## Background
A consumer brand sells wooden construction kits and has them made under contract. It wants a remote-controlled wooden car on four mecanum wheels, which children from ten years up build themselves and then drive and program from a phone. The car joins a range of high-set chariots, so the hull must stand visibly clear of the floor. Planned volume is 10,000 kits a year.

## Goals
- Drive straight, sideways and turn on the spot, at 0.35 m/s or more on level floor.
- Climb an 8° ramp continuously with a 0.2 kg accessory on the roof.
- Run for 0.8 hours at an average of 8 W.
- Send a live picture to the phone. The camera tilts at least 50° down and 20° up, and stays where it is put.
- The wooden parts go together without glue, using small hand tools.
- Battery, camera and controller can be replaced without taking the hull apart.

## Constraints
- Ready to drive: at most 350 mm long, 290 mm wide and 170 mm high, to fit a bookshelf, and at most 1.2 kg without the accessory.
- Between the front and rear wheels, at least 45 mm free under the hull. Under the bumpers, at least 15 mm, for door thresholds.
- Dry indoor floors. The car will run into furniture at full speed.
- Supply of 7.4 V nominal, as in the rest of the range, charged through USB-C.
- Toy safety to EN 71 and EN 62115. A jammed wheel must not overheat anything, and the car must stop when the radio link is lost.
- Cost of the packed kit: at most 32 euros ex works, for a shop price near 100 euros.

---

## What the wheels must carry and push
At the brief's limits the car weighs 1.2 + 0.2 = 1.4 kg, or 13.7 N. That is 3.4 N a wheel. I leave out springs for cost, so on an uneven floor the car can rock onto two diagonal wheels, which then carry 6.9 N each. I size for that.

The 8° ramp asks 13.7 × sin 8° = 1.9 N. On wheels of 55 mm radius that is 1.9 × 0.055 / 4 = 0.026 N m each, before roller friction. A bump at full speed brings ½ × 1.4 × 0.46² = 0.15 J.

## A high hull on sloping legs
A flat chassis at axle height is the simplest layout. A box round the motors is 36 mm deep, so its underside would lie at 55 − 18 = 37 mm, and the brief wants 45. Upright legs would give the height, but the same box over the axle would push the hull's ends out to 102 + 18 = 120 mm from the middle.

I slope the legs down to the axles at 42° and lay the 70 mm long motors inside them. The hull then ends 105 mm from the middle, on a wheelbase of 204 mm, and 52.5 mm stays free under its lowest pieces, the ribs at its flanks.

Each leg is a box of two side plates, a top, a bottom and a bulkhead. It slides into jaws in the hull's double walls, and tabs of the slats and sills lock it there.

## Motors that the price allows
Metal gear motors would eat the cost target, so I use TT gear motors with plastic gears. With a 1:48 gear, the torque for continuous running would be about 0.038 × 48 / 120 = 0.015 N m, too little for the ramp. The 1:120 version gives 0.038 N m at 0.35 A and 0.17 N m stalled at 1 A.

It turns at 80 rpm free. At the expected 0.25 A it should make about 71 rpm, or 0.41 m/s. Friction on the level floor then already takes about 0.17 × (1 − 71 / 80) = 0.019 N m a wheel.

## Keeping the wheel's weight off the gearbox
The wheel's middle lies 40.5 mm outside the gearbox. Hung on the plastic shaft alone, it would bend that shaft with 6.9 × 40.5 = 279 N mm.

So a moulded ABS tube, clamped between gearbox and side plate, reaches into the wheel and carries a 10 × 15 × 4 ball bearing 16.5 mm from the wheel's middle. The shaft sits 19 mm further in and steadies the hub. As a slanted roller passes, the floor's push wanders up to 15.5 mm outward, so this takes up to 6.9 × (16.5 + 15.5) / 19 = 12 N. The slanted rollers of a stalled wheel also push it sideways with 0.17 / 0.055 = 3.1 N at the floor, which can add 3.1 × 55 / 19 = 9 N. The bearing then takes up to 28 N, which is little beside its static rating of about 400 N; the plastic shaft's 21 N is to be tested. The acetal hub has a two-flat socket for the shaft and a hexagon for two plywood drive rings.

## Wooden wheels with rubber rollers
Seven rollers stand at 45° between two 74 mm discs. Seven spokes tie the discs to the rings. Their noses lie on the outer disc and their spring hooks catch behind the inner one, so the wheel needs one screw and no glue.

A solid rubber roller would sag between its ends. I stretch a thin TPE tread over two rigid PP half barrels, which back it from end to end. They turn on a 2 mm steel axle and bear close to the ears. With the wheel's 6.9 N on one end of a roller, about 2.2 mm from the pin, the axle sees 15 N mm, or about 19 MPa. Acetal pins, pressed on the axle's ends, tie the ears together.

The treads cover about 41° of each 51.4° step. In between, the wheel rolls over the treads' ends and dips by about 0.3 mm.

## One sheet thickness for 194 pieces
All wood is 3 mm plywood: 31 shapes and 194 pieces a car. Solid wood would split at narrow tabs. Die cutting would need a tool for each shape, and a router leaves round inside corners where square tabs must seat. Laser cutting needs no tools and cuts the corners square.

Slots that grip are 0.1 mm under the sheet, and most tab corners and open slots have 0.5 mm lead-ins. The cutting sizes must follow each batch's thickness.

## Where moulding pays
A car needs 56 half barrels, 56 pins and 28 treads, so 10,000 kits fill their moulds many times over. Hubs, bearing housings, camera and battery cases need round seats or thin shells, and are moulded too. Case walls are 1.5 mm with 1° of draft. The half barrels are all one shape, so one mould serves both ends of a roller.

## A camera that stays where it is put
A tilt servo would add cost, mass and a lead. Instead, each trunnion of the head carries a 7 × 1.5 mm O-ring, which the stand squeezes by a fifth. I expect about 10 N mm of drag from each. Stops allow 60° down and 22° up. The sensor's flex hangs in a loop below the barrel, so it can follow.

## Power, protection and leads
The motors take 4 × 0.25 A × 6 V = 6 W, which leaves 2 W for camera, radio and converters. A two-cell pack of 1 Ah holds 7.4 Wh, enough for 7.4 / 8 = 0.92 hours.

The main board has a MOSFET bridge for each motor, behind a resettable fuse that holds 0.35 A and trips at 0.75 A. A jammed motor draws 1 A and is cut off. At half the voltage it draws only 0.5 A, though, and could overheat without tripping the fuse. That is still well above the 0.35 A for continuous running, so each bridge also has a current sensor that lets the controller turn it off. A heating test must set the limits, and the sensors add some cost. The firmware turns the bridges off when the link is lost. The power button only switches a MOSFET, because its contacts are too small for the car's current.

Motor leads are 26 AWG and run up inside the legs. Battery leads are 20 AWG, for up to 5 A. Notches in the deck grip both, so a tug does not reach the plugs.

## Building and opening it
The builder makes rollers, wheels and legs first, then joins floor, deck and walls. The legs slide in; fenders, slats, doors and sills follow, and ribs lock them. Cabin walls and bumpers come next, then the battery, camera and board modules, the roof, and last the wheels. The camera head's two halves are glued before packing.

The roof is only pressed on. With it off, the plugs are in reach and the modules lift out. Windows in floor and legs let a screwdriver reach the battery and camera screws from below. A wheel comes off with one screw, reached through its open centre.

## Check against the brief
- **Movement:** straight, sideways and turning follow from the X pattern of the rollers. Without encoders the car will drift when it runs sideways.
- **Speed:** 0.41 m/s expected against 0.35; to be tested, also sideways, where the rollers drag more.
- **Ramp:** missed on paper. The slope's 0.026 N m and the level floor's 0.019 make 0.045, against 0.038 for continuous running. The car needs motors with more continuous torque and fuses to match, or wheels that lose at most 0.012 N m each to friction. Roller friction is to be tested. Much steeper ramps work only in short bursts, before the fuses trip.
- **Run time and power:** 0.92 hours at 8 W on paper; to be tested.
- **Camera:** 60° down and 22° up against 50° and 20°, met. Live picture and holding drag to be tested.
- **Glue and tools:** the wood needs no glue, and a screwdriver and a small spanner are enough. How well the tight slots and the spokes' hooks hold is to be tested.
- **Service:** met. The battery lead lies under the taped pack, though, so changing the switch board means lifting the pack.
- **Size:** about 318 × 257 × 152 mm against 350 × 290 × 170, met.
- **Mass:** estimated at 0.93 to 1.06 kg against 1.2; to be weighed.
- **Accessory:** 2 N on a roof that spans 66 mm gives 2 × 66 / 4 = 33 N mm, or 0.3 MPa in a sheet 71.5 mm wide. Plywood bears tens of MPa; met.
- **Clearance:** 52.5 mm between the front and rear wheels against 45, and just under 20 mm below the bumpers against 15, met.
- **Bumps:** to be tested. Against a flat wall the front wheels touch 1.8 mm before the nose, so the bumper mainly guards against chair legs. The nose plate must come forward past the wheels, or rollers, hubs and shafts be shown to take the 0.15 J.
- **Supply and charging:** 7.4 V and USB-C, met.
- **EN 71, EN 62115, jammed wheel and lost link:** provided for, to be tested. The current limits for a wheel that jams at part speed are still to be set.
- **Cost:** not costed, so the 32 euros are not shown; cutting, moulds, bought parts and packing must be priced before release. Plastic-geared motors, one sheet thickness and the hand-set camera serve it.

Two more weak spots are in the wheels. A spoke's hook is 2 mm wide and bends 0.3 mm to pass the inner disc, a strain of about 1.5 × 2 × 0.3 / 14.2² = 0.45 %. Plywood breaks at about 1 % or less, and a hook 3.2 mm wide that bends 0.55 mm would reach 1.3 %. The shallow catch holds less, though, and the hook must be tried on each batch. The roller ears clear a hard floor by little more than 1 mm, so they may brush on carpet. The buyer must say whether carpet counts among the indoor floors; if so, the ears must be cut lower.

design.py (build123d, millimetres) builds the pieces and their assembly, and ends with product, the parts list, where each made piece names the folder of its shop programs. Its other words: bodies: what moves as one, the first standing still; joins: how the copies of a body hold; joints: a tree, each at 0 in the pose drawn; stops: copies that meet at the end of a range; rolls: how it runs on the floor; cables: drawn only; order: each copy with the way it comes from, and how far; show: about six seconds of the product at work; along: threaded on before the wire is fixed; carries: the load of its use; yearly: how many are made in a year; spec: the ratings, loads, sizes and flows of such a product; drives: what moves each axis; tools: tool points with their payload. Part 1 of 2:

FILE: design.py
"""A plywood kit car on four mecanum wheels. The nose points to -x, the car's left is -y."""

import math

from build123d import *


# ---------------------------------------------------------------- sizes
T = 3  # plywood
FIT = 0.1  # slots are so much smaller than their tabs; T and the kerf are set to each batch of sheet
LEAD_IN = 0.5  # chamfer on the corners of tabs and the mouths of slots
DRAFT = 1  # degrees, on mouldings
SHUT_DRAFT = 4  # on the edges of windows, where the mould's halves shut on each other
WALL = 1.5  # of the white housings
FRONT, REAR, LEFT, RIGHT = -1, 1, -1, 1

# Wheels; their own z points outward from the middle plane
WHEEL_R = 55
AXLE_X = 102
WHEEL_Y = 93.5
ROLLERS = 7
PITCH = 360 / ROLLERS
SKEW = 45  # roller against axle
ROLLER_CIRCLE = 42  # radius through the rollers' middles
WHEELS = {  # end, side, angle of the first roller
    "front left": (FRONT, LEFT, 100),
    "rear left": (REAR, LEFT, 115),
    "front right": (FRONT, RIGHT, 90),
    "rear right": (REAR, RIGHT, 100),
}
DISC_D = 74
DISC_Z = 28  # inner face
STAR_TIP, STAR_ROOT = 21.5, 18
CARRIER_R = 24.3  # underside
CARRIER_TAB = (5.5, 17.5)
CARRIER_END, CARRIER_HALF, CARRIER_WAIST, CARRIER_CORNER = 33.5, 8.5, 9, 4
CARRIER_WINDOW = [(6, 2.75), (16, 4.75), (22, 4.75)]  # along and across the roller
EAR_S = 26.5  # inner face, along the roller
EAR_W, EAR_TAB = 13.4, 10
EAR_TOE, EAR_HEEL = 2.5, 10  # the toe hooks under the carrier, the heel stands against the disc
SPOKE_R = (9.5, 21)
SPOKE_TAB_R = 16
HOOK_R, HOOK_W, HOOK_TAPER, HOOK_BARB, HOOK_ROOT, HOOK_SLIT = (9.8, 13), 2, 0.4, 0.45, -17, 1.2  # a spoke's spring hook, which catches behind the inner disc
SPOKE_NOSE_R, SPOKE_CROWN = 28, (19, 35)
RING_D, RING_BORE, RING_LAP, RING_Z = 35, 17, 13.5, 19
DRIVE_RING_Z = -13.5  # the inner of the two

# Rollers
TREAD_R = WHEEL_R - ROLLER_CIRCLE
TREAD_END_R, TREAD_HALF = 9.8, 24.5
GROOVES, GROOVE_W, GROOVE_R, GROOVE_FROM = 6, 3, 11.5, 3
BUSH_END_R, BUSH_RING = 8.75, 1.25  # what stands out of the tread
BUSH_BARREL = [(10.9, 0), (10.7, 16), (9.9, 21), (BUSH_END_R, TREAD_HALF)]  # radius, and distance from the roller's middle
BUSH_WALL, BUSH_BEARING, BUSH_RIBS, BUSH_RIB_R, BUSH_PILOT = 0.75, 3.5, 4, 9.2, 1.5
BUSH_END = TREAD_HALF + BUSH_RING
TREAD_STRETCH = 0.2  # over the bushes
TREAD_RELIEF = [(11.5, 0.8), (10.8, 2)]  # in the bore, over the bushes' seam and gate marks
ROLLER_AXLE_D, ROLLER_AXLE_L, ROLLER_PLAY, ROLLER_END_PLAY = 2, 60, 0.2, 0.8
PIN_D = 5
PIN_S = EAR_S + T  # underside of the head
PIN_HEAD_D, PIN_HEAD = 8.5, 1.5

# TT gear motor, wheel bearing and drive hub
MOTOR_L, MOTOR_W, MOTOR_T = 70, 22.5, 18.8
MOTOR_BOX = (-26.3, 11.3)
MOTOR_LUG, MOTOR_PEG, MOTOR_HOOK = 14.3, -11, -16
MOTOR_END = MOTOR_LUG + 2.7 - MOTOR_L
MOTOR_TAB = (MOTOR_END + 5, 8.2)
MOTOR_HOLES = [(-20.5, -8.75), (-20.5, 8.75)]
SHAFT_D, SHAFT_FLAT, SHAFT_OUT = 5.4, 3.7, 9
BEARING_BORE, BEARING_D, BEARING_W, BEARING_SHOULDERS = 10, 15, 4, (11.4, 13.8)  # ball bearing 6700
BEARING_LAND = 2.9  # of the seats, without draft; the rest of their length leads in
HOUSING_D, HOUSING_FLANGE = 18, 1.5
HUB_HEX, HUB_FLANGE_D, HUB_FLANGE, HUB_COLLAR, HUB_SOCKET, HUB_WEB, HUB_BORE, HUB_TIP_D = 12, 17, 2, 1, 8, 1.5, 6.4, 8.8
WASHER_T = 0.5
M3_HOLE, TAPPING_HOLE, TAPPING_PILOT, BOSS_D = 3.3, 2.4, 1.7, 4.7

# Legs: u runs up the slope from the axle, v stands square to it
SLOPE = 42
LEG_V = 15  # inside of the top and bottom plates
LEG_OUT = LEG_V + T
LEG_Y = 54.5  # inside of the side plates
MOTOR_Y = LEG_Y - HOUSING_FLANGE  # outer face of a gearbox
LEG_HALF = 61
LEG_TOE, LEG_TOP_END, LEG_BOTTOM_END = -24, 45, 62
LEG_TOP_LAP, LEG_BOTTOM_LAP = 36, 57
LEG_TOP_TABS = [(-10, 4), (20, 32)]
LEG_BOTTOM_TAB = (31, 46)
LEG_SKIRT = -24.5
LEG_EDGE_X, LEG_FOOT_Z, LEG_HEAD_Z = 41.5, 62, 124
LEG_LOCK = (44.5, 51.5)  # tabs of the slats and sills, which lock the legs in
BULKHEAD_U, BULKHEAD_TAB = 10.8, (12.5, 42.5)
BONNET_CUT = [((15.5, 20), 10.3), ((20, LEG_TOP_END), 16)]  # from and to along u, half width
BOX_CUT = [((20, LEG_TOP_END), 27.5)]

# Along a wheel's z
SHAFT_END = MOTOR_Y + SHAFT_OUT - WHEEL_Y
BEARING_Z = DRIVE_RING_Z - HUB_COLLAR - BEARING_W
DRIVE_RINGS_Z = (DRIVE_RING_Z, DRIVE_RING_Z + T + HUB_FLANGE)
HOUSING_L = WHEEL_Y + BEARING_Z + BEARING_W - MOTOR_Y

# Bumpers
FIN_PITCH = 13.1
FIN_Y = [k * FIN_PITCH for k in range(-4, 5)]
FIN_LAP = -18.5
NOSE_FIN_WINDOW, TAIL_FIN_WINDOW = ((-39, -23.5), (-4, 21)), ((-37, -25), (-7, 17))
FIN_CHIN = [(-44, -4), (-27, -23), (-11, -23)]
NOSE_V, NOSE_U, NOSE_TAB, NOSE_CORNER, NOSE_FIN_TIP = 26, (-45.5, -14), (-37.5, -22), 7.5, -5
TAIL_Z, TAIL_X, TAIL_LAP, TAIL_HALF = 59, (130, 148, 160.5), 136, (40, 17)
TAIL_FIN_ROOT, TAIL_FIN_Z, TAIL_FIN_X, TAIL_WING_X = -12.5, 66, (129, 145), 153

# Hull; heights are upper faces, breadths inner faces
SILL_Z, FLOOR_Z, DECK_Z, FENDER_Z, ROOF_Z = 68, 89.5, 116.5, 128, 152
WALL_Y = (33, 43.5)
WALL_OUT = WALL_Y[1] + T
WALL_TABS = [(47, 56), (66.5, 76)]
WALL_FOOT_Z, WALL_WINDOW = 83.5, (28, 119.5)
WALL_TOE_U, WALL_CHEEK, WALL_BACK_V, WALL_BACK_U = 25, (101, 110), 31, 60
SPACER_V, SPACER_TAB = 25.5, (44.5, 56.5)
DECK_TAB, SLAT_TAB, DOOR_TAB = (38, 48), (14, 26), (2, 28)
FLOOR_X, DECK_X = (-80, 96), (-85.5, 51.5)
FLOOR_WINDOWS = [((-66, -50), 23), ((-36, 22), 23), ((30, 50), 18), ((59, 85), 14)]  # from and to along x, half width
DECK_WINDOWS = [((DECK_X[0], -76), 7.5), ((-76, -42), 15), ((-6, 41), 16)]
LEAD_Y, MOTOR_LEAD_D, BATTERY_LEAD_D, CHARGER_LEAD_D = 26, 1.2, 1.8, 1  # 26, 20 and 28 AWG
PLUG_BAYS, PLUG_BAY_Y = [(1, 6), (18, 26.5)], 22.5  # in the deck's edges
FLANK_Y, FLANK_LAP = 61.5, 55
SLAT_X, DOOR_Y = 55.5, 54.5
RIB_X, RIB_Y, RIB_Z, RIB_TAB = 33, 64, (52.5, 141), (96, 108)
SILL_X, SILL_Y = 58, 48.5
WING = [(-32, FLANK_Y), (9, 77.5), (RIB_X, 77.5), (RIB_X, FLANK_Y)]
FENDER_X, FENDER_Y, FENDER_TIP_Y, FENDER_TAPER = 85.5, 26.5, 51, (45, 62.5)
FENDER_BAY = (-30, 30, 43)
CABIN_Y, CABIN_X = (WALL_Y[0], 46), 62.5
CABIN_TAB = (33, 43)
ROOF_X, ROOF_HALF = (-22.5, 49), 49.5
ROOF_TABS = [(ROOF_X[0], -10), (-0.5, 8.7), (18, 27.3), (36.7, ROOF_X[1])]
SHELF_Z, SHELF_X, SHELF_HALF = 102, (-98, -62), 21.5
BRACKET_Y, BRACKET_TABS, BRACKET_LAP = 7, [(-87.5, -80), (-73, -66)], -72
BRACKET_FOOT_Z = 78
BRACKET_NOSE = [(-99, SHELF_Z), (-104.5, 97), (-104.5, 85), (-97.5, BRACKET_FOOT_Z)]

# Camera
CAMERA_X, CAMERA_Z, CAMERA_W, CAMERA_H, CAMERA_CORNER = -60, 122, 49, 12.5, 5
VENTS, VENT_PITCH, VENT_D = 10, 4.65, 2.4
CAMERA_SCREWS = [(x, y) for x in (-19.4, 19.4) for y in (-19.4, 19.4)]
CAMERA_MOUNTS, CAMERA_FEET = [(3, -19), (3, 19)], [(x, y) for x in (-13, 13) for y in (-19, 19)]
CAMERA_BOARD, CAMERA_BOARD_Z, CAMERA_BOARD_PLAY = (40.5, 27), 4, 0.5  # ESP32-CAM
RIBBON_Z, RIBBON_WAYS, RIBBON_PITCH, RIBBON_PLUG, RIBBON_WINDOW = 8.8, 6, 1.5, 10.5, 11.5
PIVOT_X, PIVOT_Z = -93, 128.3
HEAD_HALF, HEAD_X, HEAD_TOP = 8, 5.5, 13.7
HEAD_WALL, HEAD_POST_D, HEAD_SPIGOT_D, HEAD_PLAY = 1.2, 6.2, 4.1, 0.2
LENS_Z, LENS_D, SENSOR = 7.2, 7.6, 8.2
FLEX_X, FLEX_SLOT, FLEX_SOCKET_X, FLEX_SOCKET_H, FLEX_WINDOW = -3.7, (-3.4, 0.6), (-1, 4.5), 2, (8, 9.5)
TILT = (-60, 22)

# Camera stand, measured from the pivot
KNUCKLE_D, KNUCKLE_W, KNUCKLE_ROUND, KNUCKLE_RECESS_D, KNUCKLE_RECESS = 12, 5.5, 0.6, 9.4, 1.2
KNUCKLE_POCKETS = [(6.2, -3.6), (6.2, 3.6)]  # core its rear corners
KNUCKLE_Y = HEAD_HALF + HEAD_PLAY
TRUNNION_D, TRUNNION_L, TRUNNION_CUP_D, TRUNNION_CUP = 7, 5.5, 4.8, 2.5
CORD, GLAND_D, GLAND_W, COLLAR_H = 1.5, 9.4, 2, 1.5  # an O-ring 7 x 1.5 on each trunnion, squeezed by a fifth
STOP_R, STOP_ARC = (4.2, 5.8), 30  # lug under each trunnion's collar
CHEEK_T = 3
CHEEK_Y = KNUCKLE_Y + KNUCKLE_W - CHEEK_T
CHEEK_LUG = (7.8, 2, 12.3)  # width, thickness and reach of the lug under the housing
STAND_ROWS = [(-2.5, 0, 10, 2.7), (-6.5, 2.6, 12, 3.6), (-11.5, 5, 13, 4.8), (-15, 6.3, 13, 5)]  # height, front, rear and thickness of a leg
STAND_BACK, STAND_LEDGE, STAND_FOOT = CAMERA_X - CAMERA_W / 2 - PIVOT_X, CAMERA_Z - PIVOT_Z, DECK_Z - PIVOT_Z
STAND_ROUND, STAND_SCOOP, STAND_SCOOP_W, STAND_FLOOR = 1.4, ((5.8, -7), (8.4, -9.8)), 2, 1.5

# Battery box
BOX_X, BOX_HALF, BOX_H, BOX_CORNER = (53, 100), 25, 39, 3
BOX_L, BOX_MID = BOX_X[1] - BOX_X[0], sum(BOX_X) / 2
BOX_RAILS, BOX_RAIL_H = (7, 16.5), 24
BOX_WINDOWS, BOX_WINDOW_H = [(-BOX_L / 2, 8), (BOX_L / 2, 11)], 6.5  # for the leads and a USB-C plug
BOX_PILLARS, BOX_PILLAR_H = [(3, -19), (3, 19)], 29
BOX_SCREWS = [(14.5, -16), (14.5, 16)]
PACK, PACK_X, PACK_Z, PACK_PLINTH = (16, 42, 30), -13.7, 4.5, (5, 19)  # two 803040 cells
CHARGER, CHARGER_X = (14, 17), 15.2
BUTTON_X, BUTTON_D = 3.5, 18.6
BUTTON_H, BUTTON_COLLAR, BUTTON_PLAY, BUTTON_SKIRT_X = 5, 3.5, 0.35, 5.5
SWITCH_W, SWITCH_OUT, SWITCH_STEM, SWITCH_PINS = 8, 12.5, (3, 2), (2.54, 5)  # PCB latching push switch 8 x 8
SWITCH_TRAVEL, SWITCH_LOCK = 2.5, 1.5

# Switch board, measured from the switch
BOARD_T = 1.6
SWITCH_BOARD_X, SWITCH_BOARD_HALF, SWITCH_BOARD_HOLES = (-7.5, 17.5), 14, [(0, -8.2), (0, 8.2)]
SWITCH_BOARD_Z = 11.4  # low, so that the plugs stand upright under the lid
SWITCH_POSTS = [(BUTTON_X + x, y) for x, y in SWITCH_BOARD_HOLES]
PACK_SOCKET, CHARGER_SOCKET, OUT_PADS = (12, -8.5), (13, 10), [(6.5, 7), (6.5, 2.2)]  # pads: plus, minus

# Main board
BOARD, BOARD_X, BOARD_LIFT = (66, 44), 17.5, 6
BOARD_Z = DECK_Z + BOARD_LIFT
BOARD_HOLES = [(x, y) for x in (-29, 29) for y in (-18, 18)]
MOTOR_SOCKETS = {"front left": (-19, -17.5), "rear left": (-7, -17.5), "front right": (-19, 17.5), "rear right": (-7, 17.5)}
BATTERY_SOCKET, CAMERA_SOCKET = (12, 15), (-28, 0)
PH_PITCH, VH_PITCH, POST_ROW = 2, 3.96, 0.55  # JST posts, and their offset from the body's middle
PH2, PH6, VH2 = (5.9, 4.5, 6, 8), (13.9, 4.5, 6, 8), (7.9, 8.5, 9.4, 16.5)  # JST sockets: length, width, height, height with the plug


# ---------------------------------------------------------------- sketching aids
def both(span):
    """A span and its mirror image."""
    return [(-span[1], -span[0]), span]


def ply(start):
    """The span that a sheet fills."""
    return (start, start + T)


def about(middle, width=T):
    return (middle - width / 2, middle + width / 2)


def tight(span):
    return (min(span) + FIT / 2, max(span) - FIT / 2)


def block(xs, ys, mode=Mode.ADD):
    with Locations((sum(xs) / 2, sum(ys) / 2)):
        return Rectangle(abs(xs[1] - xs[0]), abs(ys[1] - ys[0]), mode=mode)


def notch(xs, ys):
    return block(xs, ys, Mode.SUBTRACT)


def mortise(xs, ys):
    """A slot that grips a tab all round."""
    notch(tight(xs), tight(ys))


def outline(*points, mode=Mode.ADD):
    return Polygon(*points, align=None, mode=mode)


def lead_in(*spots):
    """Chamfers the plate's corners at these spots."""
    chamfer([corner for corner in vertices() if any(math.dist((corner.X, corner.Y), spot) < FIT for spot in spots)], LEAD_IN)


def ease(feature):
    """Gives a lead-in to each outer corner that a tab or an open slot has made."""
    plate, steps = face(), [end for edge in edges() if edge.length < LEAD_IN for end in edge.vertices()]
    outer = lambda corner: sum(plate.is_inside(Vector(corner) + polar(FIT, 30 * k + 7)) for k in range(12)) < 5
    lead_in(*[(corner.X, corner.Y) for corner in vertices() if feature.distance_to(corner) < 0.01 and corner not in steps and outer(corner)])


def tab(xs, ys):
    ease(block(xs, ys))


def lap(xs, ys):
    """An open slot with a flared mouth."""
    ease(notch(xs, ys))


def octagon(length, width, corner):
    x, y = length / 2, width / 2
    half = [(x, corner - y), (x, y - corner), (x - corner, y), (corner - x, y)]
    outline(*half, *[(-a, -b) for a, b in half])


def polar(radius, angle):
    return (radius * math.cos(math.radians(angle)), radius * math.sin(math.radians(angle)))


def sector(radii, start, end):
    """Part of a ring, from one angle to another."""
    with BuildSketch(mode=Mode.PRIVATE) as sketch:
        Circle(radii[1])
        Circle(radii[0], mode=Mode.SUBTRACT)
        outline((0, 0), *[polar(2 * radii[1], angle) for angle in (start, (start + end) / 2, end)], mode=Mode.INTERSECT)
    return sketch.sketch


def leg(u, v, end=FRONT):
    """A point of a leg, as x and z of the car."""
    c, s = polar(1, SLOPE)
    return (end * (AXLE_X - u * c + v * s), WHEEL_R + u * s + v * c)


def leg_at(z, v):
    """Where a line along the front leg reaches a height."""
    c, s = polar(1, SLOPE)
    return leg((z - WHEEL_R - v * c) / s, v)


def leg_notch(us, vs, end=FRONT):
    outline(*[leg(u, v, end) for u, v in ((us[0], vs[0]), (us[1], vs[0]), (us[1], vs[1]), (us[0], vs[1]))], mode=Mode.SUBTRACT)


def post(diameter, start, end, spots=((0, 0),), mode=Mode.ADD, draft=0):
    """Round posts or holes from one height to another; with draft they narrow toward the end."""
    low, high = sorted((start, end))
    radii = (diameter / 2, diameter / 2 - (high - low) * math.tan(math.radians(draft)))[:: 1 if end > start else -1]
    with Locations(*[(x, y, (low + high) / 2) for x, y in spots]):
        if draft:
            Cone(*radii, high - low, mode=mode)
        else:
            Cylinder(diameter / 2, high - low, mode=mode)


def brick(xs, ys, zs, mode=Mode.ADD):
    with Locations(tuple(sum(span) / 2 for span in (xs, ys, zs))):
        Box(*(abs(span[1] - span[0]) for span in (xs, ys, zs)), mode=mode)


# ---------------------------------------------------------------- wheels: plywood
def make_outer_disc():
    """Turned over, it serves the wheels of the other hand."""
    with BuildPart() as disc:
        with BuildSketch():
            Circle(DISC_D / 2)
            outline(*[polar((STAR_TIP, STAR_ROOT)[k % 2], k * PITCH / 2) for k in range(2 * ROLLERS)], mode=Mode.SUBTRACT)
            with PolarLocations(0, ROLLERS):
                mortise(ply(CARRIER_R), CARRIER_TAB)
            with PolarLocations(0, ROLLERS, PITCH / 2):
                notch((SPOKE_TAB_R, SPOKE_R[1]), about(0, T + 0.15))  # the spokes slide through these
        extrude(amount=T)
    return disc.part


def make_inner_disc():
    with BuildPart() as disc:
        with BuildSketch():
            Circle(DISC_D / 2)
            Circle(HOOK_R[1] + 0.15, mode=Mode.SUBTRACT)  # passes the bearing housing and the spokes' hooks
            with PolarLocations(0, ROLLERS):
                mortise(ply(CARRIER_R), both(CARRIER_TAB)[0])
            with PolarLocations(0, ROLLERS, PITCH / 2):
                mortise((SPOKE_TAB_R, SPOKE_R[1]), about(0))
        extrude(amount=T)
    return disc.part


def make_carrier():
    """Lies under a roller: two slots for its ears, and a tab for each disc."""
    c = math.cos(math.radians(SKEW))
    skew = lambda along, aside: ((along + aside) * c, (along - aside) * c)
    a, b = CARRIER_TAB
    half = [(CARRIER_WAIST, 0), skew(EAR_S - 3, CARRIER_HALF), skew(CARRIER_END, CARRIER_HALF), (CARRIER_END / c - DISC_Z, DISC_Z),
            (b, DISC_Z), (b, DISC_Z + T), (a, DISC_Z + T), (a, DISC_Z), (a - 2.5, DISC_Z), (a - 2.5, b)]
    with BuildPart() as carrier:
        with BuildSketch() as sketch:
            outline(*half, *[(-x, -y) for x, y in half])
            corners = sketch.vertices().sort_by(Axis.X)
            fillet([corners[0], corners[-1]], CARRIER_CORNER)
            lead_in(*[(way * x, way * (DISC_Z + T)) for way in (1, -1) for x in CARRIER_TAB])
            with PolarLocations(0, 2, 90 - SKEW):
                notch(tight(ply(EAR_S)), (-EAR_TAB / 2, EAR_TAB / 2 + EAR_TOE + FIT))
            rail = [(-along, aside) for along, aside in CARRIER_WINDOW[::-1]] + CARRIER_WINDOW
            outline(*[skew(way * along, way * aside) for way in (1, -1) for along, aside in rail], mode=Mode.SUBTRACT)
        extrude(amount=T)
    return carrier.part


def make_ear():
    """Its foot drops through the carrier and slides along until the toe is under it; the disc then stands behind the heel."""
    foot, toe = CARRIER_R - ROLLER_CIRCLE, EAR_TAB / 2 + EAR_TOE
    with BuildPart() as ear:
        with BuildSketch():
            Circle(EAR_W / 2)
            block((foot + T, 0), about(0, EAR_W))
            outline((foot + T, 0), (foot + T, -EAR_HEEL), (foot + T + 2, -EAR_HEEL), (foot + T + 3, -EAR_W / 2))
            block(ply(foot), about(0, EAR_TAB))
            tab((foot - T, foot + FIT), (-EAR_TAB / 2, toe))
            Circle((PIN_D - FIT) / 2, mode=Mode.SUBTRACT)
        extrude(amount=T)
    return ear.part


def make_spoke():
    """The radial key: its nose lies on the outer disc and its hook catches behind the inner one, so the cage is held both ways."""
    (inner, outer), (back, front), rim, seat = SPOKE_R, HOOK_R, DISC_Z + T, DRIVE_RINGS_Z[1] + T
    catch = -rim - 0.15
    hook = [(back, HOOK_ROOT + 1.5), (front - HOOK_W, HOOK_ROOT), (front - HOOK_W + HOOK_TAPER, catch - 2.8), (front - 0.5, catch - 2.8),
            (front + HOOK_BARB, catch - 0.5), (front + HOOK_BARB, catch), (front, catch),
            (front, HOOK_ROOT), (front + HOOK_SLIT, HOOK_ROOT), (front + HOOK_SLIT, -DISC_Z)]
    with BuildPart() as spoke:
        with BuildSketch():
            with BuildLine():
                Polyline((inner, RING_Z + T), (inner, RING_Z - 3), (RING_LAP, RING_Z - 7), (RING_LAP, seat + 6), (back, seat + 3), *hook,
                         (SPOKE_TAB_R, -DISC_Z), (SPOKE_TAB_R, -rim), (outer, -rim), (outer, rim), (SPOKE_NOSE_R, rim))
                ThreePointArc((SPOKE_NOSE_R, rim), (SPOKE_NOSE_R - 4, SPOKE_CROWN[1] - 0.7), SPOKE_CROWN)
                ThreePointArc(SPOKE_CROWN, (inner + 2.3, rim - 1), (inner, RING_Z + T))
            make_face()
            with Locations((front + HOOK_SLIT / 2, HOOK_ROOT)):
                Circle(HOOK_SLIT / 2, mode=Mode.SUBTRACT)
            lead_in((SPOKE_TAB_R, -rim), (outer, -rim))
            notch((0, RING_LAP), tight(ply(RING_Z)))
            lead_in((inner, RING_Z))
            for z in DRIVE_RINGS_Z:
                lap((0, RING_LAP), tight(ply(z)))
        extrude(amount=T)
    return spoke.part


def make_ring(drive=False):
    with BuildPart() as ring:
        with BuildSketch():
            Circle(RING_D / 2)
            with PolarLocations(0, ROLLERS, PITCH / 2):
                slots = notch((RING_LAP, RING_D), tight(about(0)))
            ease(slots)
            if drive:
                RegularPolygon((HUB_HEX - FIT) / 2, 6, major_radius=False, mode=Mode.SUBTRACT)
            else:
                Circle(RING_BORE / 2, mode=Mode.SUBTRACT)
        extrude(amount=T)
    return ring.part


def make_drive_ring():
    return make_ring(drive=True)


# ---------------------------------------------------------------- wheels: mouldings
def tread_bore():
    """Radius and height, from one mouth to the other."""
    half = TREAD_RELIEF + [(r - TREAD_STRETCH / 2, z) for r, z in BUSH_BARREL[1:]]
    return [(r, -z) for r, z in half[::-1]] + half


def make_tread():
    """A sleeve of 60 Shore A that is stretched over the two bushes, which back it from end to end."""
    with BuildPart() as tread:
        with BuildSketch(Plane.XZ):
            with BuildLine():
                ThreePointArc((TREAD_END_R, -TREAD_HALF), (TREAD_R, 0), (TREAD_END_R, TREAD_HALF))
                Polyline((TREAD_END_R, TREAD_HALF), *tread_bore()[::-1], (TREAD_END_R, -TREAD_HALF))
            make_face()
        revolve(axis=Axis.Z)
        for way in (1, -1):  # two rows of grooves that run out toward the ends
            with BuildSketch(Plane.XY.offset(way * GROOVE_FROM)):
                with PolarLocations(0, GROOVES):
                    block((GROOVE_R, TREAD_R + 1), about(0, GROOVE_W))
            extrude(amount=way * TREAD_HALF, mode=Mode.SUBTRACT)
    return tread.part


def bush_shell(inset=0):
    """Half of a roller's core, or the room in it; z = 0 is the roller's middle."""
    end = BUSH_END - inset
    with BuildPart(mode=Mode.PRIVATE) as body:
        with BuildSketch(Plane.XZ):
            outline((0, 0), *[(r - inset, z) for r, z in BUSH_BARREL], (BUSH_END_R - inset, end), (0, end))
        revolve(axis=Axis.Z)
        fillet(body.faces().sort_by(Axis.Z)[-1].edges(), 0.6 - inset / 3)
    return body.part


def make_bush():
    """Two of these, rim to rim, are a roller's core. Its end is the orange ring and runs on the axle; its ribs pilot in the other's rim."""
    mouth, bore, first = BUSH_BARREL[0][0] - BUSH_WALL, ROLLER_AXLE_D + ROLLER_PLAY, 90 / BUSH_RIBS
    with BuildPart() as bush:
        with BuildSketch():
            with PolarLocations(0, BUSH_RIBS, first):
                block((BUSH_RIB_R, mouth + BUSH_WALL), about(0, BUSH_WALL))
        extrude(amount=BUSH_END, taper=-DRAFT * 0.6)
        add(bush_shell(BUSH_WALL / 2), mode=Mode.INTERSECT)
        add(bush_shell() - bush_shell(BUSH_WALL))
        for k in range(BUSH_RIBS):
            with BuildSketch(Plane.XZ.rotated((0, 0, first + k * 360 / BUSH_RIBS))):
                outline((BUSH_RIB_R, 0), (BUSH_RIB_R, -BUSH_PILOT), (mouth - 0.2, -BUSH_PILOT), (mouth + 0.02, 0.5 - BUSH_PILOT), (mouth + 0.02, 0))
            extrude(amount=BUSH_WALL / 2, both=True)
        post(bore + 2 * BUSH_WALL + 0.2, BUSH_END - BUSH_WALL, BUSH_END - BUSH_BEARING, draft=DRAFT)
        post(bore, 0, BUSH_END, mode=Mode.SUBTRACT)
        chamfer([edge for edge in bush.edges().filter_by(GeomType.CIRCLE) if abs(edge.radius - bore / 2) < 0.01], 0.3)
    return bush.part


def make_pin():
    """Stands fast in an ear and caps the axle, which ties the two ears together; its small end takes the roller's thrust."""
    tip, floor = BUSH_END + ROLLER_END_PLAY / 2 - PIN_S, ROLLER_AXLE_L / 2 + 0.2 - PIN_S
    with BuildPart() as pin:
        post(PIN_HEAD_D, 0, PIN_HEAD)
        fillet(pin.edges().sort_by(Axis.Z)[-1], 0.6)
        post(PIN_D, 0, tip)
        chamfer(pin.edges().sort_by(Axis.Z)[0], 0.5)
        post(ROLLER_AXLE_D - 0.08, tip, floor, mode=Mode.SUBTRACT)
        chamfer(pin.faces().sort_by(Axis.Z)[0].inner_wires()[0].edges(), 0.3)
    return pin.part


def make_hub():
    """z = 0 is the end of the motor's shaft; the two-flat socket is that of the TT motor. The journal runs in the wheel bearing,
    and the flange lies between the two drive rings."""
    hexagon, journal, shoulder = DRIVE_RING_Z - SHAFT_END, BEARING_BORE / 2 + 0.02, BEARING_SHOULDERS[0] / 2
    seat, top = hexagon - HUB_COLLAR, hexagon + 2 * T + HUB_FLANGE
    with BuildPart() as hub:
        with BuildSketch(Plane.XY.offset(hexagon)):
            RegularPolygon(HUB_HEX / 2, 6, major_radius=False)
        extrude(amount=top - hexagon)
        chamfer(hub.edges().filter_by(Axis.Z, reverse=True), 0.3)
        post(HUB_FLANGE_D, hexagon + T, hexagon + T + HUB_FLANGE)
        with BuildSketch(Plane.XZ):
            outline((0, -HUB_SOCKET), (HUB_TIP_D / 2, -HUB_SOCKET), (journal - 0.3, seat - BEARING_W - 0.5), (journal, seat - BEARING_LAND), (journal, seat),
                    (shoulder, seat), (shoulder, hexagon), (0, hexagon))
        revolve(axis=Axis.Z)
        for z, play in ((-HUB_SOCKET, 0.1), (0, -0.05)):  # the screw draws the shaft into the taper
            with BuildSketch(Plane.XY.offset(z)):
                Circle((SHAFT_D + play) / 2)
                Rectangle(SHAFT_FLAT + play, 2 * SHAFT_D, mode=Mode.INTERSECT)
        loft(ruled=True, mode=Mode.SUBTRACT)
        chamfer(hub.faces().sort_by(Axis.Z)[0].inner_wires()[0].edges(), 0.4)
        post(HUB_BORE, top, HUB_WEB, mode=Mode.SUBTRACT, draft=DRAFT * 0.6)
        post(HUB_BORE + 2.4, top, hexagon + 1, mode=Mode.SUBTRACT, draft=DRAFT)
        post(TAPPING_HOLE, 0, HUB_WEB, mode=Mode.SUBTRACT)
    return hub.part


def make_bearing_housing():
    """Its flange is clamped between gearbox and side plate, and its tube carries the 6700 bearing inside the wheel.
    z = 0 is the gearbox's face; three lugs centre the gearbox."""
    seat, wall = HOUSING_L - BEARING_W, 1.2
    lugs = [(about(0, 8), ys) for ys in both((MOTOR_W / 2 + 0.05, MOTOR_W / 2 + wall))] + [((MOTOR_BOX[1] + 0.05, MOTOR_BOX[1] + wall), about(0, 8))]
    with BuildPart() as housing:
        with BuildSketch() as flange:
            block((MOTOR_HOLES[0][0] + 1, MOTOR_BOX[1] + wall), about(0, MOTOR_W))
            fillet(flange.vertices(), 2)
            with Locations((MOTOR_HOLES[0][0], 0)):
                SlotCenterToCenter(2 * MOTOR_HOLES[1][1], 8, rotation=90)
            block(about(0, 8), about(0, MOTOR_W + 2 * wall))
            with Locations(*MOTOR_HOLES):
                Circle(M3_HOLE / 2, mode=Mode.SUBTRACT)
        extrude(amount=HOUSING_FLANGE)
        for xs, ys in lugs:
            brick(xs, ys, (-1.5, 0))
        post(HOUSING_D, HOUSING_FLANGE, HOUSING_L, draft=DRAFT * 0.8)
        post(HOUSING_D - 2 * wall, 0, seat - wall, mode=Mode.SUBTRACT, draft=DRAFT * 0.8)
        post(BEARING_SHOULDERS[1] + 0.1, seat - wall, seat, mode=Mode.SUBTRACT, draft=2 * DRAFT)
        post(BEARING_D - 0.08, seat, HOUSING_L, mode=Mode.SUBTRACT)
        tip = housing.faces().sort_by(Axis.Z)[-1]
        chamfer(tip.inner_wires()[0].edges(), 0.3, BEARING_W - BEARING_LAND, reference=tip)
    return housing.part


# ---------------------------------------------------------------- legs and bumpers
def make_leg_side():
    x = -LEG_EDGE_X
    with BuildPart() as side:
        with BuildSketch():
            outline(leg(FIN_LAP, -LEG_V), leg(LEG_BOTTOM_TAB[0] - 6, -LEG_V), leg(LEG_BOTTOM_TAB[0] - 6, LEG_SKIRT), leg_at(LEG_FOOT_Z, LEG_SKIRT),
                    (x, LEG_FOOT_Z), (x, LEG_HEAD_Z - 2), leg_at(LEG_HEAD_Z, LEG_OUT), leg(LEG_TOP_END, LEG_OUT), leg(LEG_TOP_END, LEG_V), leg(FIN_LAP, LEG_V))
            for a, b in LEG_TOP_TABS:
                ease(outline(leg(a, 0), leg(b, 0), leg(b, LEG_OUT), leg(a, LEG_OUT)))
            leg_notch(tight(LEG_BOTTOM_TAB), tight(ply(-LEG_OUT)))
            for z in (SILL_Z, FLOOR_Z, DECK_Z):
                mortise(both(LEG_LOCK)[0], ply(z - T))
            with Locations(leg(0, 0)):
                Circle(HOUSING_D / 2 + 0.2, mode=Mode.SUBTRACT)  # for the bearing housing
            with Locations(*[leg(-a, b) for a, b in MOTOR_HOLES]):
                Circle(M3_HOLE / 2, mode=Mode.SUBTRACT)  # TT motor's holes
        extrude(amount=T)
    return side.part


def leg_slots(end, start):
    """What both plates of a leg have: slots for the fins, the bulkhead and the main walls."""
    for y in FIN_Y:
        lap((LEG_TOE, FIN_LAP), tight(about(y)))
    for ys in both(BULKHEAD_TAB):
        mortise(ply(BULKHEAD_U), ys)
    for ys in both(ply(WALL_Y[0])) + both(ply(WALL_Y[1])):
        lap((start, end), tight(ys))


def make_leg_top(cuts):
    with BuildPart() as top:
        with BuildSketch():
            block((LEG_TOE, LEG_TOP_END - 4), (-LEG_HALF, LEG_HALF))
            block((0, LEG_TOP_END), (-LEG_Y - T, LEG_Y + T))
            leg_slots(LEG_TOP_END, LEG_TOP_LAP)
            for us in LEG_TOP_TABS:
                for ys in both(ply(LEG_Y)):
                    mortise(us, ys)
            for us, half in cuts:
                notch(us, (-half, half))
        extrude(amount=T)
    return top.part


def make_front_leg_top():
    return make_leg_top(BONNET_CUT)


def make_rear_leg_top():
    return make_leg_top(BOX_CUT)


def make_leg_bottom():
    with BuildPart() as bottom:
        with BuildSketch():
            block((LEG_TOE, LEG_BOTTOM_END), (-LEG_Y, LEG_Y))
            block((LEG_TOE, 0), (-LEG_HALF, LEG_HALF))
            tab(LEG_BOTTOM_TAB, (-LEG_HALF, LEG_HALF))
            leg_slots(LEG_BOTTOM_END, LEG_BOTTOM_LAP)
            for us in ((FIN_LAP + 6, BULKHEAD_U - 6), (BULKHEAD_U + 9, LEG_BOTTOM_END - 9)):
                notch(us, (-30, 30))  # lightening
        extrude(amount=T)
    return bottom.part


def make_bulkhead():
    """Its forked ends cradle the two gearboxes."""
    with BuildPart() as bulkhead:
        with BuildSketch():
            Rectangle(2 * LEG_Y, 2 * LEG_V)
            for ys in both(BULKHEAD_TAB):
                tab(ys, (-LEG_OUT, LEG_OUT))
            for ys in both((MOTOR_Y - MOTOR_T - 2.5, LEG_Y)):
                lap(ys, about(0, MOTOR_W + 0.3))
            SlotOverall(52, 20, mode=Mode.SUBTRACT)
        extrude(amount=T)
    return bulkhead.part


def fin_outline(end, root, *crest):
    """A fin straddles both plates of its leg."""
    inside, outside = tight(ply(LEG_V))
    jaw = [(FIN_LAP, outside), (FIN_LAP, inside), (FIN_LAP + 5, inside)]
    grip = [(FIN_CHIN[-1][0], -outside), *[(u, -v) for u, v in jaw], *jaw[::-1], (root, outside)]
    outline(*crest, *[leg(u, v, end) for u, v in FIN_CHIN + grip])
    lead_in(leg(*grip[0], end), leg(*jaw[-1], end), leg(jaw[-1][0], -inside, end))


def make_nose_fin():
    a, b = NOSE_TAB
    crest = [(NOSE_U[1], NOSE_V), (b, NOSE_V), (b, NOSE_V + T), (a, NOSE_V + T), (a, NOSE_V), (FIN_CHIN[0][0], NOSE_V)]
    with BuildPart() as fin:
        with BuildSketch():
            fin_outline(FRONT, NOSE_FIN_TIP, *[leg(u, v) for u, v in crest])
            lead_in(leg(a, NOSE_V + T), leg(b, NOSE_V + T))
            leg_notch(*NOSE_FIN_WINDOW)
        extrude(amount=T)
    return fin.part


def make_nose_plate():
    (a, b), c = NOSE_U, NOSE_CORNER
    with BuildPart() as plate:
        with BuildSketch():
            outline((a, c - LEG_HALF), (a + c, -LEG_HALF), (b, -LEG_HALF), (b, LEG_HALF), (a + c, LEG_HALF), (a, LEG_HALF - c))
            for y in FIN_Y:
                mortise(NOSE_TAB, about(y))
        extrude(amount=T)
    return plate.part


def make_tail_fin():
    a, b = TAIL_FIN_X
    with BuildPart() as fin:
        with BuildSketch():
            fin_outline(REAR, TAIL_FIN_ROOT, (a, TAIL_FIN_Z), (b, TAIL_FIN_Z), (b, TAIL_Z - 14))
            lap((TAIL_LAP, b), tight(ply(TAIL_Z - T)))
            leg_notch(*TAIL_FIN_WINDOW, REAR)
        extrude(amount=T)
    return fin.part


def make_tail_wing():
    """The pointed fin at each side of the tail."""
    with BuildPart() as wing:
        with BuildSketch() as sketch:
            fin_outline(REAR, TAIL_FIN_ROOT, (TAIL_FIN_X[0], TAIL_FIN_Z), (TAIL_WING_X, TAIL_FIN_Z - 1.5), (TAIL_FIN_X[1], TAIL_Z - 17))
            fillet(sketch.vertices().sort_by(Axis.X)[-1], 1)
            leg_notch(*TAIL_FIN_WINDOW, REAR)
        extrude(amount=T)
    return wing.part


def make_tail_plate():
    (a, b, c), side = TAIL_X, FIN_Y[-1] - T / 2
    half = [(a, side), (b, side), (b, TAIL_HALF[0]), (c, TAIL_HALF[1])]
    with BuildPart() as plate:
        with BuildSketch():
            outline(*[(x, -y) for x, y in half], *half[::-1])
            for y in FIN_Y[1:-1]:
                lap((a, TAIL_LAP), tight(about(y)))
        extrude(amount=T)
    return plate.part


# ---------------------------------------------------------------- hull
def make_main_wall(outer):
    """Each end is a jaw that takes a leg."""
    top, clear = FENDER_Z - T, MOTOR_W / 2 + 2.25
    jaw = [(WALL_TOE_U, LEG_OUT - FIT / 2), (LEG_TOP_LAP, LEG_OUT - FIT / 2), (LEG_TOP_LAP, clear), (LEG_BOTTOM_LAP, clear), (LEG_BOTTOM_LAP, -LEG_OUT + FIT / 2),
           (LEG_BOTTOM_TAB[1] + 1, -LEG_OUT + FIT / 2), (LEG_BOTTOM_TAB[1] + 1, LEG_SKIRT), (LEG_BOTTOM_LAP + 1, LEG_SKIRT)]
    heel = leg(*jaw[-1], REAR)[0]
    with BuildPart() as wall:
        with BuildSketch():
            outline((-FENDER_X, top), (-WALL_CHEEK[0], WALL_CHEEK[1]), (-WALL_CHEEK[0], leg(WALL_TOE_U, SPACER_V)[1]), *[leg(u, v) for u, v in jaw],
                    (-heel, WALL_FOOT_Z), (heel, WALL_FOOT_Z), *[leg(u, v, REAR) for u, v in jaw[::-1]],
                    leg(WALL_TOE_U, WALL_BACK_V, REAR), leg(WALL_BACK_U, WALL_BACK_V, REAR), (FENDER_X - 2, top))
            lead_in(*[leg(*jaw[k], end) for k in (0, 5) for end in (FRONT, REAR)])
            if outer:
                notch((-WALL_WINDOW[0], WALL_WINDOW[0]), (WALL_WINDOW[1], top))
            notch((-WALL_WINDOW[0], WALL_WINDOW[0]), (FLOOR_Z + 4, DECK_Z - T - 4))  # lightening
            for xs in both(WALL_TABS[0]) + both(WALL_TABS[1]):
                tab(xs, ply(top))
            for xs in both(DECK_TAB) + (both(SLAT_TAB) if outer else []):
                for z in (FLOOR_Z, DECK_Z):
                    mortise(xs, ply(z - T))
            for xs in both(ply(RIB_X)):
                mortise(xs, RIB_TAB)
            for end in (FRONT, REAR):
                leg_notch(tight(SPACER_TAB), tight(ply(SPACER_V)), end)
        extrude(amount=T)
    return wall.part


def make_inner_wall():
    return make_main_wall(outer=False)


def make_outer_wall():
    return make_main_wall(outer=True)


def make_wall_spacer():
    with BuildPart() as spacer:
        with BuildSketch():
            block((SPACER_TAB[0] - 3, SPACER_TAB[1] + 3), (WALL_Y[0] + T, WALL_Y[1]))
            tab(SPACER_TAB, (WALL_Y[0], WALL_OUT))
        extrude(amount=T)
    return spacer.part


def deck_blank(xs):
    block(xs, (-WALL_Y[0], WALL_Y[0]))
    for span in both(DECK_TAB):
        tab(span, (-WALL_OUT, WALL_OUT))


def make_floor():
    with BuildPart() as floor:
        with BuildSketch():
            deck_blank((FLOOR_X[0], -FLOOR_X[0]))
            block((0, FLOOR_X[1]), (-BOX_HALF, BOX_HALF))
            for xs, half in FLOOR_WINDOWS:  # for the driver that takes the camera off, for threading the leads, and for lightness
                notch(xs, (-half, half))
            for ys in both(ply(BRACKET_Y)):
                lap((FLOOR_X[0], BRACKET_LAP), tight(ys))
            with Locations(*[(BOX_MID + x, y) for x, y in BOX_SCREWS]):
                Circle(TAPPING_HOLE / 2, mode=Mode.SUBTRACT)
        extrude(amount=T)
    return floor.part


def make_deck():
    with BuildPart() as deck:
        with BuildSketch():
            deck_blank((CAMERA_X, DECK_X[1]))
            block((DECK_X[0], CAMERA_X), about(0, CAMERA_W))
            for xs, half in DECK_WINDOWS:  # for the camera's flex, and for air under the board
                notch(xs, (-half, half))
            leads = [(PLUG_BAYS[0], spot, MOTOR_LEAD_D) for spot in MOTOR_SOCKETS.values()] + [(PLUG_BAYS[1], BATTERY_SOCKET, BATTERY_LEAD_D)]
            for bay, (x, y), d in leads:  # a plug passes its bay, and its two leads are pressed into the notch beside it
                side, end = math.copysign(1, y), BOARD_X + x
                notch(bay, (side * PLUG_BAY_Y, side * WALL_Y[0]))
                notch((min(bay[0], end - d / 2), max(bay[1], end + d / 2)), about(side * LEAD_Y, 2 * d - 0.2))
            with Locations(*[(CAMERA_X + x, y) for x, y in CAMERA_MOUNTS]):
                Circle(TAPPING_HOLE / 2, mode=Mode.SUBTRACT)
            with Locations(*[(BOARD_X + x, y) for x, y in BOARD_HOLES]):
                Circle(M3_HOLE / 2, mode=Mode.SUBTRACT)
        extrude(amount=T)
    return deck.part


def rib_laps():
    for xs in both(ply(RIB_X)):
        lap(tight(xs), (FLANK_LAP, FLANK_Y))


def flank_bar(inner, tip, bevel):
    """A bar between the legs, whose ends lie on their side plates and lock them with a tab."""
    skin = LEG_Y + T
    half = [(LEG_EDGE_X, inner), (LEG_EDGE_X, skin), (tip, skin), (tip - bevel, FLANK_Y)]
    outline(*half, *[(-x, y) for x, y in half[::-1]])
    for xs in both(LEG_LOCK):
        tab(xs, ply(LEG_Y))


def make_slat():
    with BuildPart() as slat:
        with BuildSketch():
            flank_bar(WALL_OUT, SLAT_X, 4)
            for xs in both(SLAT_TAB):
                tab(xs, ply(WALL_Y[1]))
            rib_laps()
            mortise(DOOR_TAB, ply(DOOR_Y))
        extrude(amount=T)
    return slat.part


def make_door():
    with BuildPart() as door:
        with BuildSketch():
            block((-RIB_X, RIB_X), (FLOOR_Z, DECK_Z - T))
            tab(DOOR_TAB, (FLOOR_Z - T, DECK_Z))
        extrude(amount=T)
    return door.part


def make_sill():
    with BuildPart() as sill:
        with BuildSketch():
            flank_bar(SILL_Y, SILL_X, 0)
            outline(*WING)
            rib_laps()
        extrude(amount=T)
    return sill.part


def make_fender():
    half = [(FENDER_X, FENDER_Y), (FENDER_X, FENDER_TIP_Y - 4.5), (FENDER_X - 4.5, FENDER_TIP_Y), (FENDER_TAPER[1], FENDER_TIP_Y), (FENDER_TAPER[0], FLANK_Y)]
    with BuildPart() as fender:
        with BuildSketch():
            outline(*half, *[(-x, y) for x, y in half[::-1]])
            outline(*WING)
            rib_laps()
            notch(FENDER_BAY[:2], (FENDER_Y, CABIN_Y[0]))
            notch(FENDER_BAY[1:], (FENDER_Y, CABIN_Y[0] - T))
            for y in WALL_Y:
                for xs in both(WALL_TABS[0]) + both(WALL_TABS[1]):
                    mortise(xs, ply(y))
            for y in CABIN_Y:
                for xs in both(CABIN_TAB):
                    mortise(xs, ply(y))
        extrude(amount=T)
    return fender.part


def make_rib():
    """A comb that locks fender, slats and sill together."""
    (foot, head), cabin = RIB_Z, CABIN_Y[1] + T
    with BuildPart() as rib:
        with BuildSketch():
            outline((WALL_OUT, FENDER_Z), (WALL_OUT, foot + 6), (WALL_OUT + 4, foot), (FLANK_LAP, foot), (RIB_Y, foot + 7), (RIB_Y, head - 7), (cabin + 4, head),
                    (cabin, head), (cabin, FENDER_Z))
            tab((WALL_Y[0], WALL_OUT), RIB_TAB)
            for z in (SILL_Z, FLOOR_Z, DECK_Z):
                lap((WALL_OUT, FLANK_LAP), tight(ply(z - T)))
            notch((WALL_OUT, cabin), ply(FENDER_Z - T + FIT / 2))
            lap((WALL_OUT, FLANK_LAP), tight(ply(FENDER_Z - T)))
        extrude(amount=T)
    return rib.part


def make_cabin_wall():
    with BuildPart() as wall:
        with BuildSketch():
            outline((-CABIN_X, FENDER_Z), (CABIN_X, FENDER_Z), (ROOF_X[1], ROOF_Z), (ROOF_X[0], ROOF_Z))
            for xs in both(CABIN_TAB):
                tab(xs, ply(FENDER_Z - T))
            for before, after in zip(ROOF_TABS, ROOF_TABS[1:]):
                lap((before[1], after[0]), ply(ROOF_Z - T))
        extrude(amount=T)
    return wall.part


def make_roof():
    with BuildPart() as roof:
        with BuildSketch():
            block(ROOF_X, (-ROOF_HALF, ROOF_HALF))
            for xs in ROOF_TABS:
                for ys in both(tight(ply(CABIN_Y[0]))):
                    notch([x if x in ROOF_X else snug for x, snug in zip(xs, tight(xs))], ys)
                for ys in both((CABIN_Y[1], ROOF_HALF)):  # the outer walls only finger in between
                    notch((xs[0] - 0.1, xs[1] + 0.1), ys)
        extrude(amount=T)
    return roof.part


def make_bracket():
    with BuildPart() as bracket:
        with BuildSketch():
            outline((SHELF_X[0], SHELF_Z - T), (SHELF_X[0], SHELF_Z), *BRACKET_NOSE, (SHELF_X[1], BRACKET_FOOT_Z), (SHELF_X[1], SHELF_Z - T))
            for xs in BRACKET_TABS:
                tab(xs, ply(SHELF_Z - T))
            lap((BRACKET_LAP, SHELF_X[1]), tight(ply(FLOOR_Z - T)))
        extrude(amount=T)
    return bracket.part


def make_shelf():
    with BuildPart() as shelf:
        with BuildSketch():
            block(SHELF_X, (-SHELF_HALF, SHELF_HALF))
            for xs in BRACKET_TABS:
                for ys in both(ply(BRACKET_Y)):
                    mortise(xs, ys)
        extrude(amount=T)
    return shelf.part


# ---------------------------------------------------------------- camera
def shell(length, width, corner, height, inset=0):
    """A drafted eight-sided block on z = 0, or the room inside one."""
    with BuildSketch() as rim:
        octagon(length - 2 * inset, width - 2 * inset, corner - 0.6 * inset)
    with BuildPart() as body:
        extrude(rim.sketch, amount=height - inset, taper=DRAFT)
        if inset:
            fillet([edge for edge in body.edges() if edge.center().Z > 0.01], 0.55 * WALL)
    return body.part


def camera_shell(inset=0):
    return shell(CAMERA_W, CAMERA_W, CAMERA_CORNER, CAMERA_H, inset)

def make_camera_cover():
    ceiling, steps = CAMERA_H - WALL, [k - (VENTS - 1) / 2 for k in range(VENTS)]
    with BuildPart() as cover:
        add(camera_shell())
        add(camera_shell(WALL), mode=Mode.SUBTRACT)
        post(BOSS_D, ceiling, WALL, CAMERA_SCREWS, draft=DRAFT * 0.6)
        with BuildSketch(Plane.XY.offset(ceiling)):
            with PolarLocations(math.hypot(*CAMERA_SCREWS[0]) + 1.5, 4, 45):
                Rectangle(3, 0.6 * WALL)
        extrude(amount=WALL - ceiling, taper=DRAFT * 0.6)
        post(TAPPING_PILOT + 0.1, WALL, ceiling, CAMERA_SCREWS, Mode.SUBTRACT, DRAFT * 0.6)
        with BuildSketch(Plane.XY.offset(ceiling)):  # blades over the board's bare edges keep it in its seat
            with GridLocations(6 * VENT_PITCH, CAMERA_BOARD[1] - 3.4, 2, 2):
                Rectangle(1.1, 2.6)
        extrude(amount=CAMERA_BOARD_Z + BOARD_T + 0.2 - ceiling, taper=DRAFT * 0.6)
        post(VENT_D, ceiling, CAMERA_H, [(x * VENT_PITCH, y * VENT_PITCH) for x in steps for y in steps if abs(x) + abs(y) < 7.5], Mode.SUBTRACT)
        with BuildSketch():
            block(about(CAMERA_W / 2, 6), about(0, RIBBON_WINDOW))
        extrude(amount=RIBBON_Z + 1, taper=SHUT_DRAFT, mode=Mode.SUBTRACT)  # window for the ribbon
    return cover.part


def make_camera_base():
    """Through its window the flex is slid into the board's socket and latched, with the housing shut."""
    seat, (end, half) = [size + CAMERA_BOARD_PLAY for size in CAMERA_BOARD], FLEX_WINDOW
    with BuildPart() as base:
        with BuildSketch(Plane.XY.offset(WALL)):
            Rectangle(seat[0] + 2.6, seat[1] + 2.6)
        extrude(amount=CAMERA_BOARD_Z + 1.5 - WALL, taper=DRAFT)
        brick(*[about(0, size) for size in seat], (CAMERA_BOARD_Z, CAMERA_H), Mode.SUBTRACT)
        chamfer(base.faces().sort_by(Axis.Z)[-1].inner_wires()[0].edges(), 0.4)
        with BuildSketch(Plane.XY.offset(CAMERA_BOARD_Z)):
            Rectangle(seat[0] - 1.8, seat[1] - 1.8)
        extrude(amount=WALL - CAMERA_BOARD_Z, taper=DRAFT, mode=Mode.SUBTRACT)
        add(shell(CAMERA_W - 2 * WALL - 0.2, CAMERA_W - 2 * WALL - 0.2, CAMERA_CORNER - 0.6 * WALL, WALL))
        roots = [edge for edge in base.edges().filter_by_position(Axis.Z, *about(WALL, 0.01)) if abs(edge.center().X) < seat[0] / 2 + 2 and abs(edge.center().Y) < seat[1] / 2 + 2]
        fillet(roots, 0.55 * WALL)
        with BuildSketch():
            block((-seat[0] / 2, end), (-half, half))
        extrude(amount=CAMERA_H, taper=-DRAFT, mode=Mode.SUBTRACT)
        post(3, 0, DECK_Z - CAMERA_Z, CAMERA_FEET, draft=DRAFT)
        post(BOSS_D + 0.2, 0, DECK_Z - CAMERA_Z, CAMERA_MOUNTS, draft=DRAFT)
        post(TAPPING_PILOT + 0.1, DECK_Z - CAMERA_Z, WALL, CAMERA_MOUNTS, Mode.SUBTRACT, DRAFT * 0.6)
        post(TAPPING_HOLE, 0, WALL, CAMERA_SCREWS, Mode.SUBTRACT)
    return base.part


def head_shell(side, inset=0):
    """Half of the camera's head, a block on a barrel, or the room in it; z = 0 is the seam, the pivot is the z axis."""
    with BuildSketch() as rim:
        block((inset - HEAD_X, HEAD_X - inset), (0, HEAD_TOP - inset))
        Circle(KNUCKLE_D / 2 - inset)
    with BuildPart() as body:
        extrude(rim.sketch, amount=HEAD_HALF - inset, taper=DRAFT)
        fillet(body.faces().sort_by(Axis.Z)[-1].edges(), HEAD_WALL / 2)
        if side == RIGHT:
            mirror(about=Plane.XY, mode=Mode.REPLACE)
    return body.part


def make_head_half(side):
    """Its trunnion ends in a plain cup, and carries the O-ring that keeps the tilt."""
    flank, collar, tip, floor = (-side * (HEAD_HALF + length) for length in (0, COLLAR_H, TRUNNION_L, TRUNNION_L - TRUNNION_CUP))
    inside = flank + side * HEAD_WALL
    with BuildPart() as half:
        add(head_shell(side))
        add(head_shell(side, HEAD_WALL), mode=Mode.SUBTRACT)
        post(HEAD_POST_D, inside, 0, draft=DRAFT)
        if side == LEFT:  # a spigot locates the halves, and the sensor clocks them
            post(HEAD_SPIGOT_D, 0, -1)
        else:
            post(HEAD_SPIGOT_D + 0.05, 0, -1.2, mode=Mode.SUBTRACT)
        post(TRUNNION_D + 0.05, flank, tip, draft=DRAFT * 0.6)
        chamfer(half.faces().sort_by(Axis.Z)[-1 if side == LEFT else 0].edges(), 0.3)
        post(GLAND_D - 0.2, flank, collar, draft=DRAFT)
        extrude(Pos(0, 0, inside) * sector(STOP_R, -90 - STOP_ARC / 2, -90 + STOP_ARC / 2), amount=HEAD_WALL + COLLAR_H, dir=(0, 0, -side))
        post(TRUNNION_CUP_D, tip, floor, mode=Mode.SUBTRACT, draft=5 * DRAFT)
        post(2.5, side, floor + side * HEAD_WALL, mode=Mode.SUBTRACT, draft=DRAFT * 0.6)  # cores the post and the trunnion
        with Locations(Location((-HEAD_X, LENS_Z, 0), (0, 90, 0))):
            Cylinder(LENS_D / 2 + 0.05, 4, mode=Mode.SUBTRACT)
        extrude(flex_slot(), amount=3, dir=(0, 0, -side), taper=SHUT_DRAFT, mode=Mode.SUBTRACT)
    return half.part


def flex_slot():
    """Where the sensor's flex leaves the barrel."""
    with BuildSketch(mode=Mode.PRIVATE) as slot:
        block(FLEX_SLOT, (-KNUCKLE_D / 2 - 1, -HEAD_POST_D / 2))
    return slot.sketch


def make_head_left():
    return make_head_half(LEFT)


def make_head_right():
    return make_head_half(RIGHT)


def stand_leg():
    """Sweeps back and outward from the knuckle. Its shoulder lies under the housing, its foot stands on the deck, and its toe hangs over the deck's edge."""
    with BuildPart() as swept:
        for y, front, rear, thick in STAND_ROWS:
            lean = thick * math.tan(math.radians(3 * DRAFT))
            with BuildSketch(Plane.XZ.offset(-y)) as row:
                outline((front, 0), (rear, 0), (rear - lean, thick), (front + lean, thick))
                fillet(row.vertices().group_by(Axis.Y)[-1], STAND_ROUND)
        loft()
        toe, tip = DECK_X[0] - PIVOT_X - FIT, STAND_ROWS[-1][0] + 0.2
        with BuildSketch():
            outline((0, 0), (0, tip), (toe, tip), (toe, STAND_FOOT), (KNUCKLE_D + T, STAND_FOOT), (KNUCKLE_D + T, STAND_LEDGE - 0.5), (STAND_BACK - 0.5, STAND_LEDGE - 0.5), (STAND_BACK - 0.5, 0))
        extrude(amount=2 * CHEEK_T, taper=DRAFT * 0.6, mode=Mode.INTERSECT)
    return swept.part


def make_cheek_left():
    """One side of the camera's stand: a knuckle on a swept leg; z = 0 is the leg's inner face. A cover screw clamps its forked lug
    under the housing. The knuckle's bore squeezes the trunnion's O-ring, and the ends of a recess in its inner face stop the head's lug."""
    (width, thick, reach), inside, radius = CHEEK_LUG, CHEEK_T - KNUCKLE_W, KNUCKLE_D / 2
    screw_x, screw_z = CAMERA_X + CAMERA_SCREWS[0][0] - PIVOT_X, abs(CAMERA_SCREWS[0][1]) - CHEEK_Y
    tail = screw_x + width / 2
    with BuildSketch() as knuckle:
        Circle(radius)
        block((0, STAND_BACK), (-radius, radius))
    with BuildPart() as cheek:
        extrude(knuckle.sketch, amount=CHEEK_T)
        fillet(cheek.faces().sort_by(Axis.Z)[-1].edges().sort_by(Axis.X)[:3], KNUCKLE_ROUND)
        extrude(knuckle.sketch, amount=inside)
        with BuildSketch():
            outline((radius, -radius), (STAND_BACK, -radius), (STAND_BACK, STAND_LEDGE), (tail, STAND_LEDGE), (tail, STAND_LEDGE - thick), (screw_x - width / 2, STAND_FOOT + 1.5))
        extrude(amount=CHEEK_T)
        add(stand_leg())
        with BuildSketch(Plane.XY.offset(CHEEK_T)):
            block(about(screw_x, width), (STAND_LEDGE - thick, STAND_LEDGE))
        extrude(amount=reach - CHEEK_T, taper=DRAFT * 0.6)
        with BuildSketch(Plane.XY.offset(reach)):
            block(about(screw_x, TAPPING_HOLE), about(STAND_LEDGE, 3 * thick))
        extrude(amount=screw_z - TAPPING_HOLE / 2 - reach, taper=DRAFT * 0.6, mode=Mode.SUBTRACT)
        with BuildSketch(Plane.XY.offset(STAND_FLOOR)):
            SlotCenterPoint([sum(v) / 2 for v in zip(*STAND_SCOOP)], STAND_SCOOP[1], STAND_SCOOP_W)
        extrude(amount=KNUCKLE_W, taper=-5 * DRAFT, mode=Mode.SUBTRACT)
        post(KNUCKLE_RECESS_D + 0.1, CHEEK_T + 1, CHEEK_T - KNUCKLE_RECESS, mode=Mode.SUBTRACT, draft=3 * DRAFT)
        post(TRUNNION_D + 0.2, inside, CHEEK_T, mode=Mode.SUBTRACT)
        post(GLAND_D, inside, HEAD_HALF + COLLAR_H + GLAND_W - CHEEK_Y, mode=Mode.SUBTRACT)
        chamfer(cheek.faces().sort_by(Axis.Z)[0].inner_wires()[0].edges(), 0.3)
        post(2.2, inside, STAND_FLOOR, KNUCKLE_POCKETS, Mode.SUBTRACT, DRAFT)
        recess = sector((STOP_R[0], KNUCKLE_D), -90 - TILT[1] - STOP_ARC / 2, -90 - TILT[0] + STOP_ARC / 2)
        extrude(Pos(0, 0, inside) * recess, amount=COLLAR_H, dir=(0, 0, 1), mode=Mode.SUBTRACT)
    return cheek.part


def make_cheek_right():
    with BuildPart() as cheek:
        add(make_cheek_left())
        mirror(about=Plane.XY, mode=Mode.REPLACE)
    return cheek.part


# ---------------------------------------------------------------- battery box
BOX_FLARE = 2 * BOX_H * math.tan(math.radians(DRAFT))


def box_shell(inset=0):
    return shell(BOX_L + BOX_FLARE, 2 * BOX_HALF + BOX_FLARE, BOX_CORNER, BOX_H, inset)


def make_battery_box():
    ceiling, button = BOX_H - WALL, [(BUTTON_X, 0)]
    with BuildPart() as box:
        add(box_shell())
        with BuildSketch():
            for x in BOX_RAILS:
                block(about(x, 2.6), about(0, 2 * BOX_HALF + BOX_FLARE + 1.2))
        extrude(amount=BOX_RAIL_H, taper=DRAFT)
        add(box_shell(WALL), mode=Mode.SUBTRACT)
        post(BUTTON_D + 2 * BUTTON_PLAY + 2 * WALL, ceiling, BOX_H - BUTTON_COLLAR, button, draft=DRAFT)
        post(BUTTON_D + 2 * BUTTON_PLAY + 0.1, BOX_H, BOX_H - BUTTON_COLLAR, button, Mode.SUBTRACT, DRAFT)
        post(BOSS_D, ceiling, BOX_PILLAR_H, BOX_PILLARS, draft=DRAFT)
        post(TAPPING_PILOT + 0.1, BOX_PILLAR_H, ceiling, BOX_PILLARS, Mode.SUBTRACT, DRAFT * 0.6)
        with BuildSketch():
            for x, width in BOX_WINDOWS:
                block(about(x, 6), about(0, width))
        extrude(amount=BOX_WINDOW_H, taper=SHUT_DRAFT, mode=Mode.SUBTRACT)
    return box.part
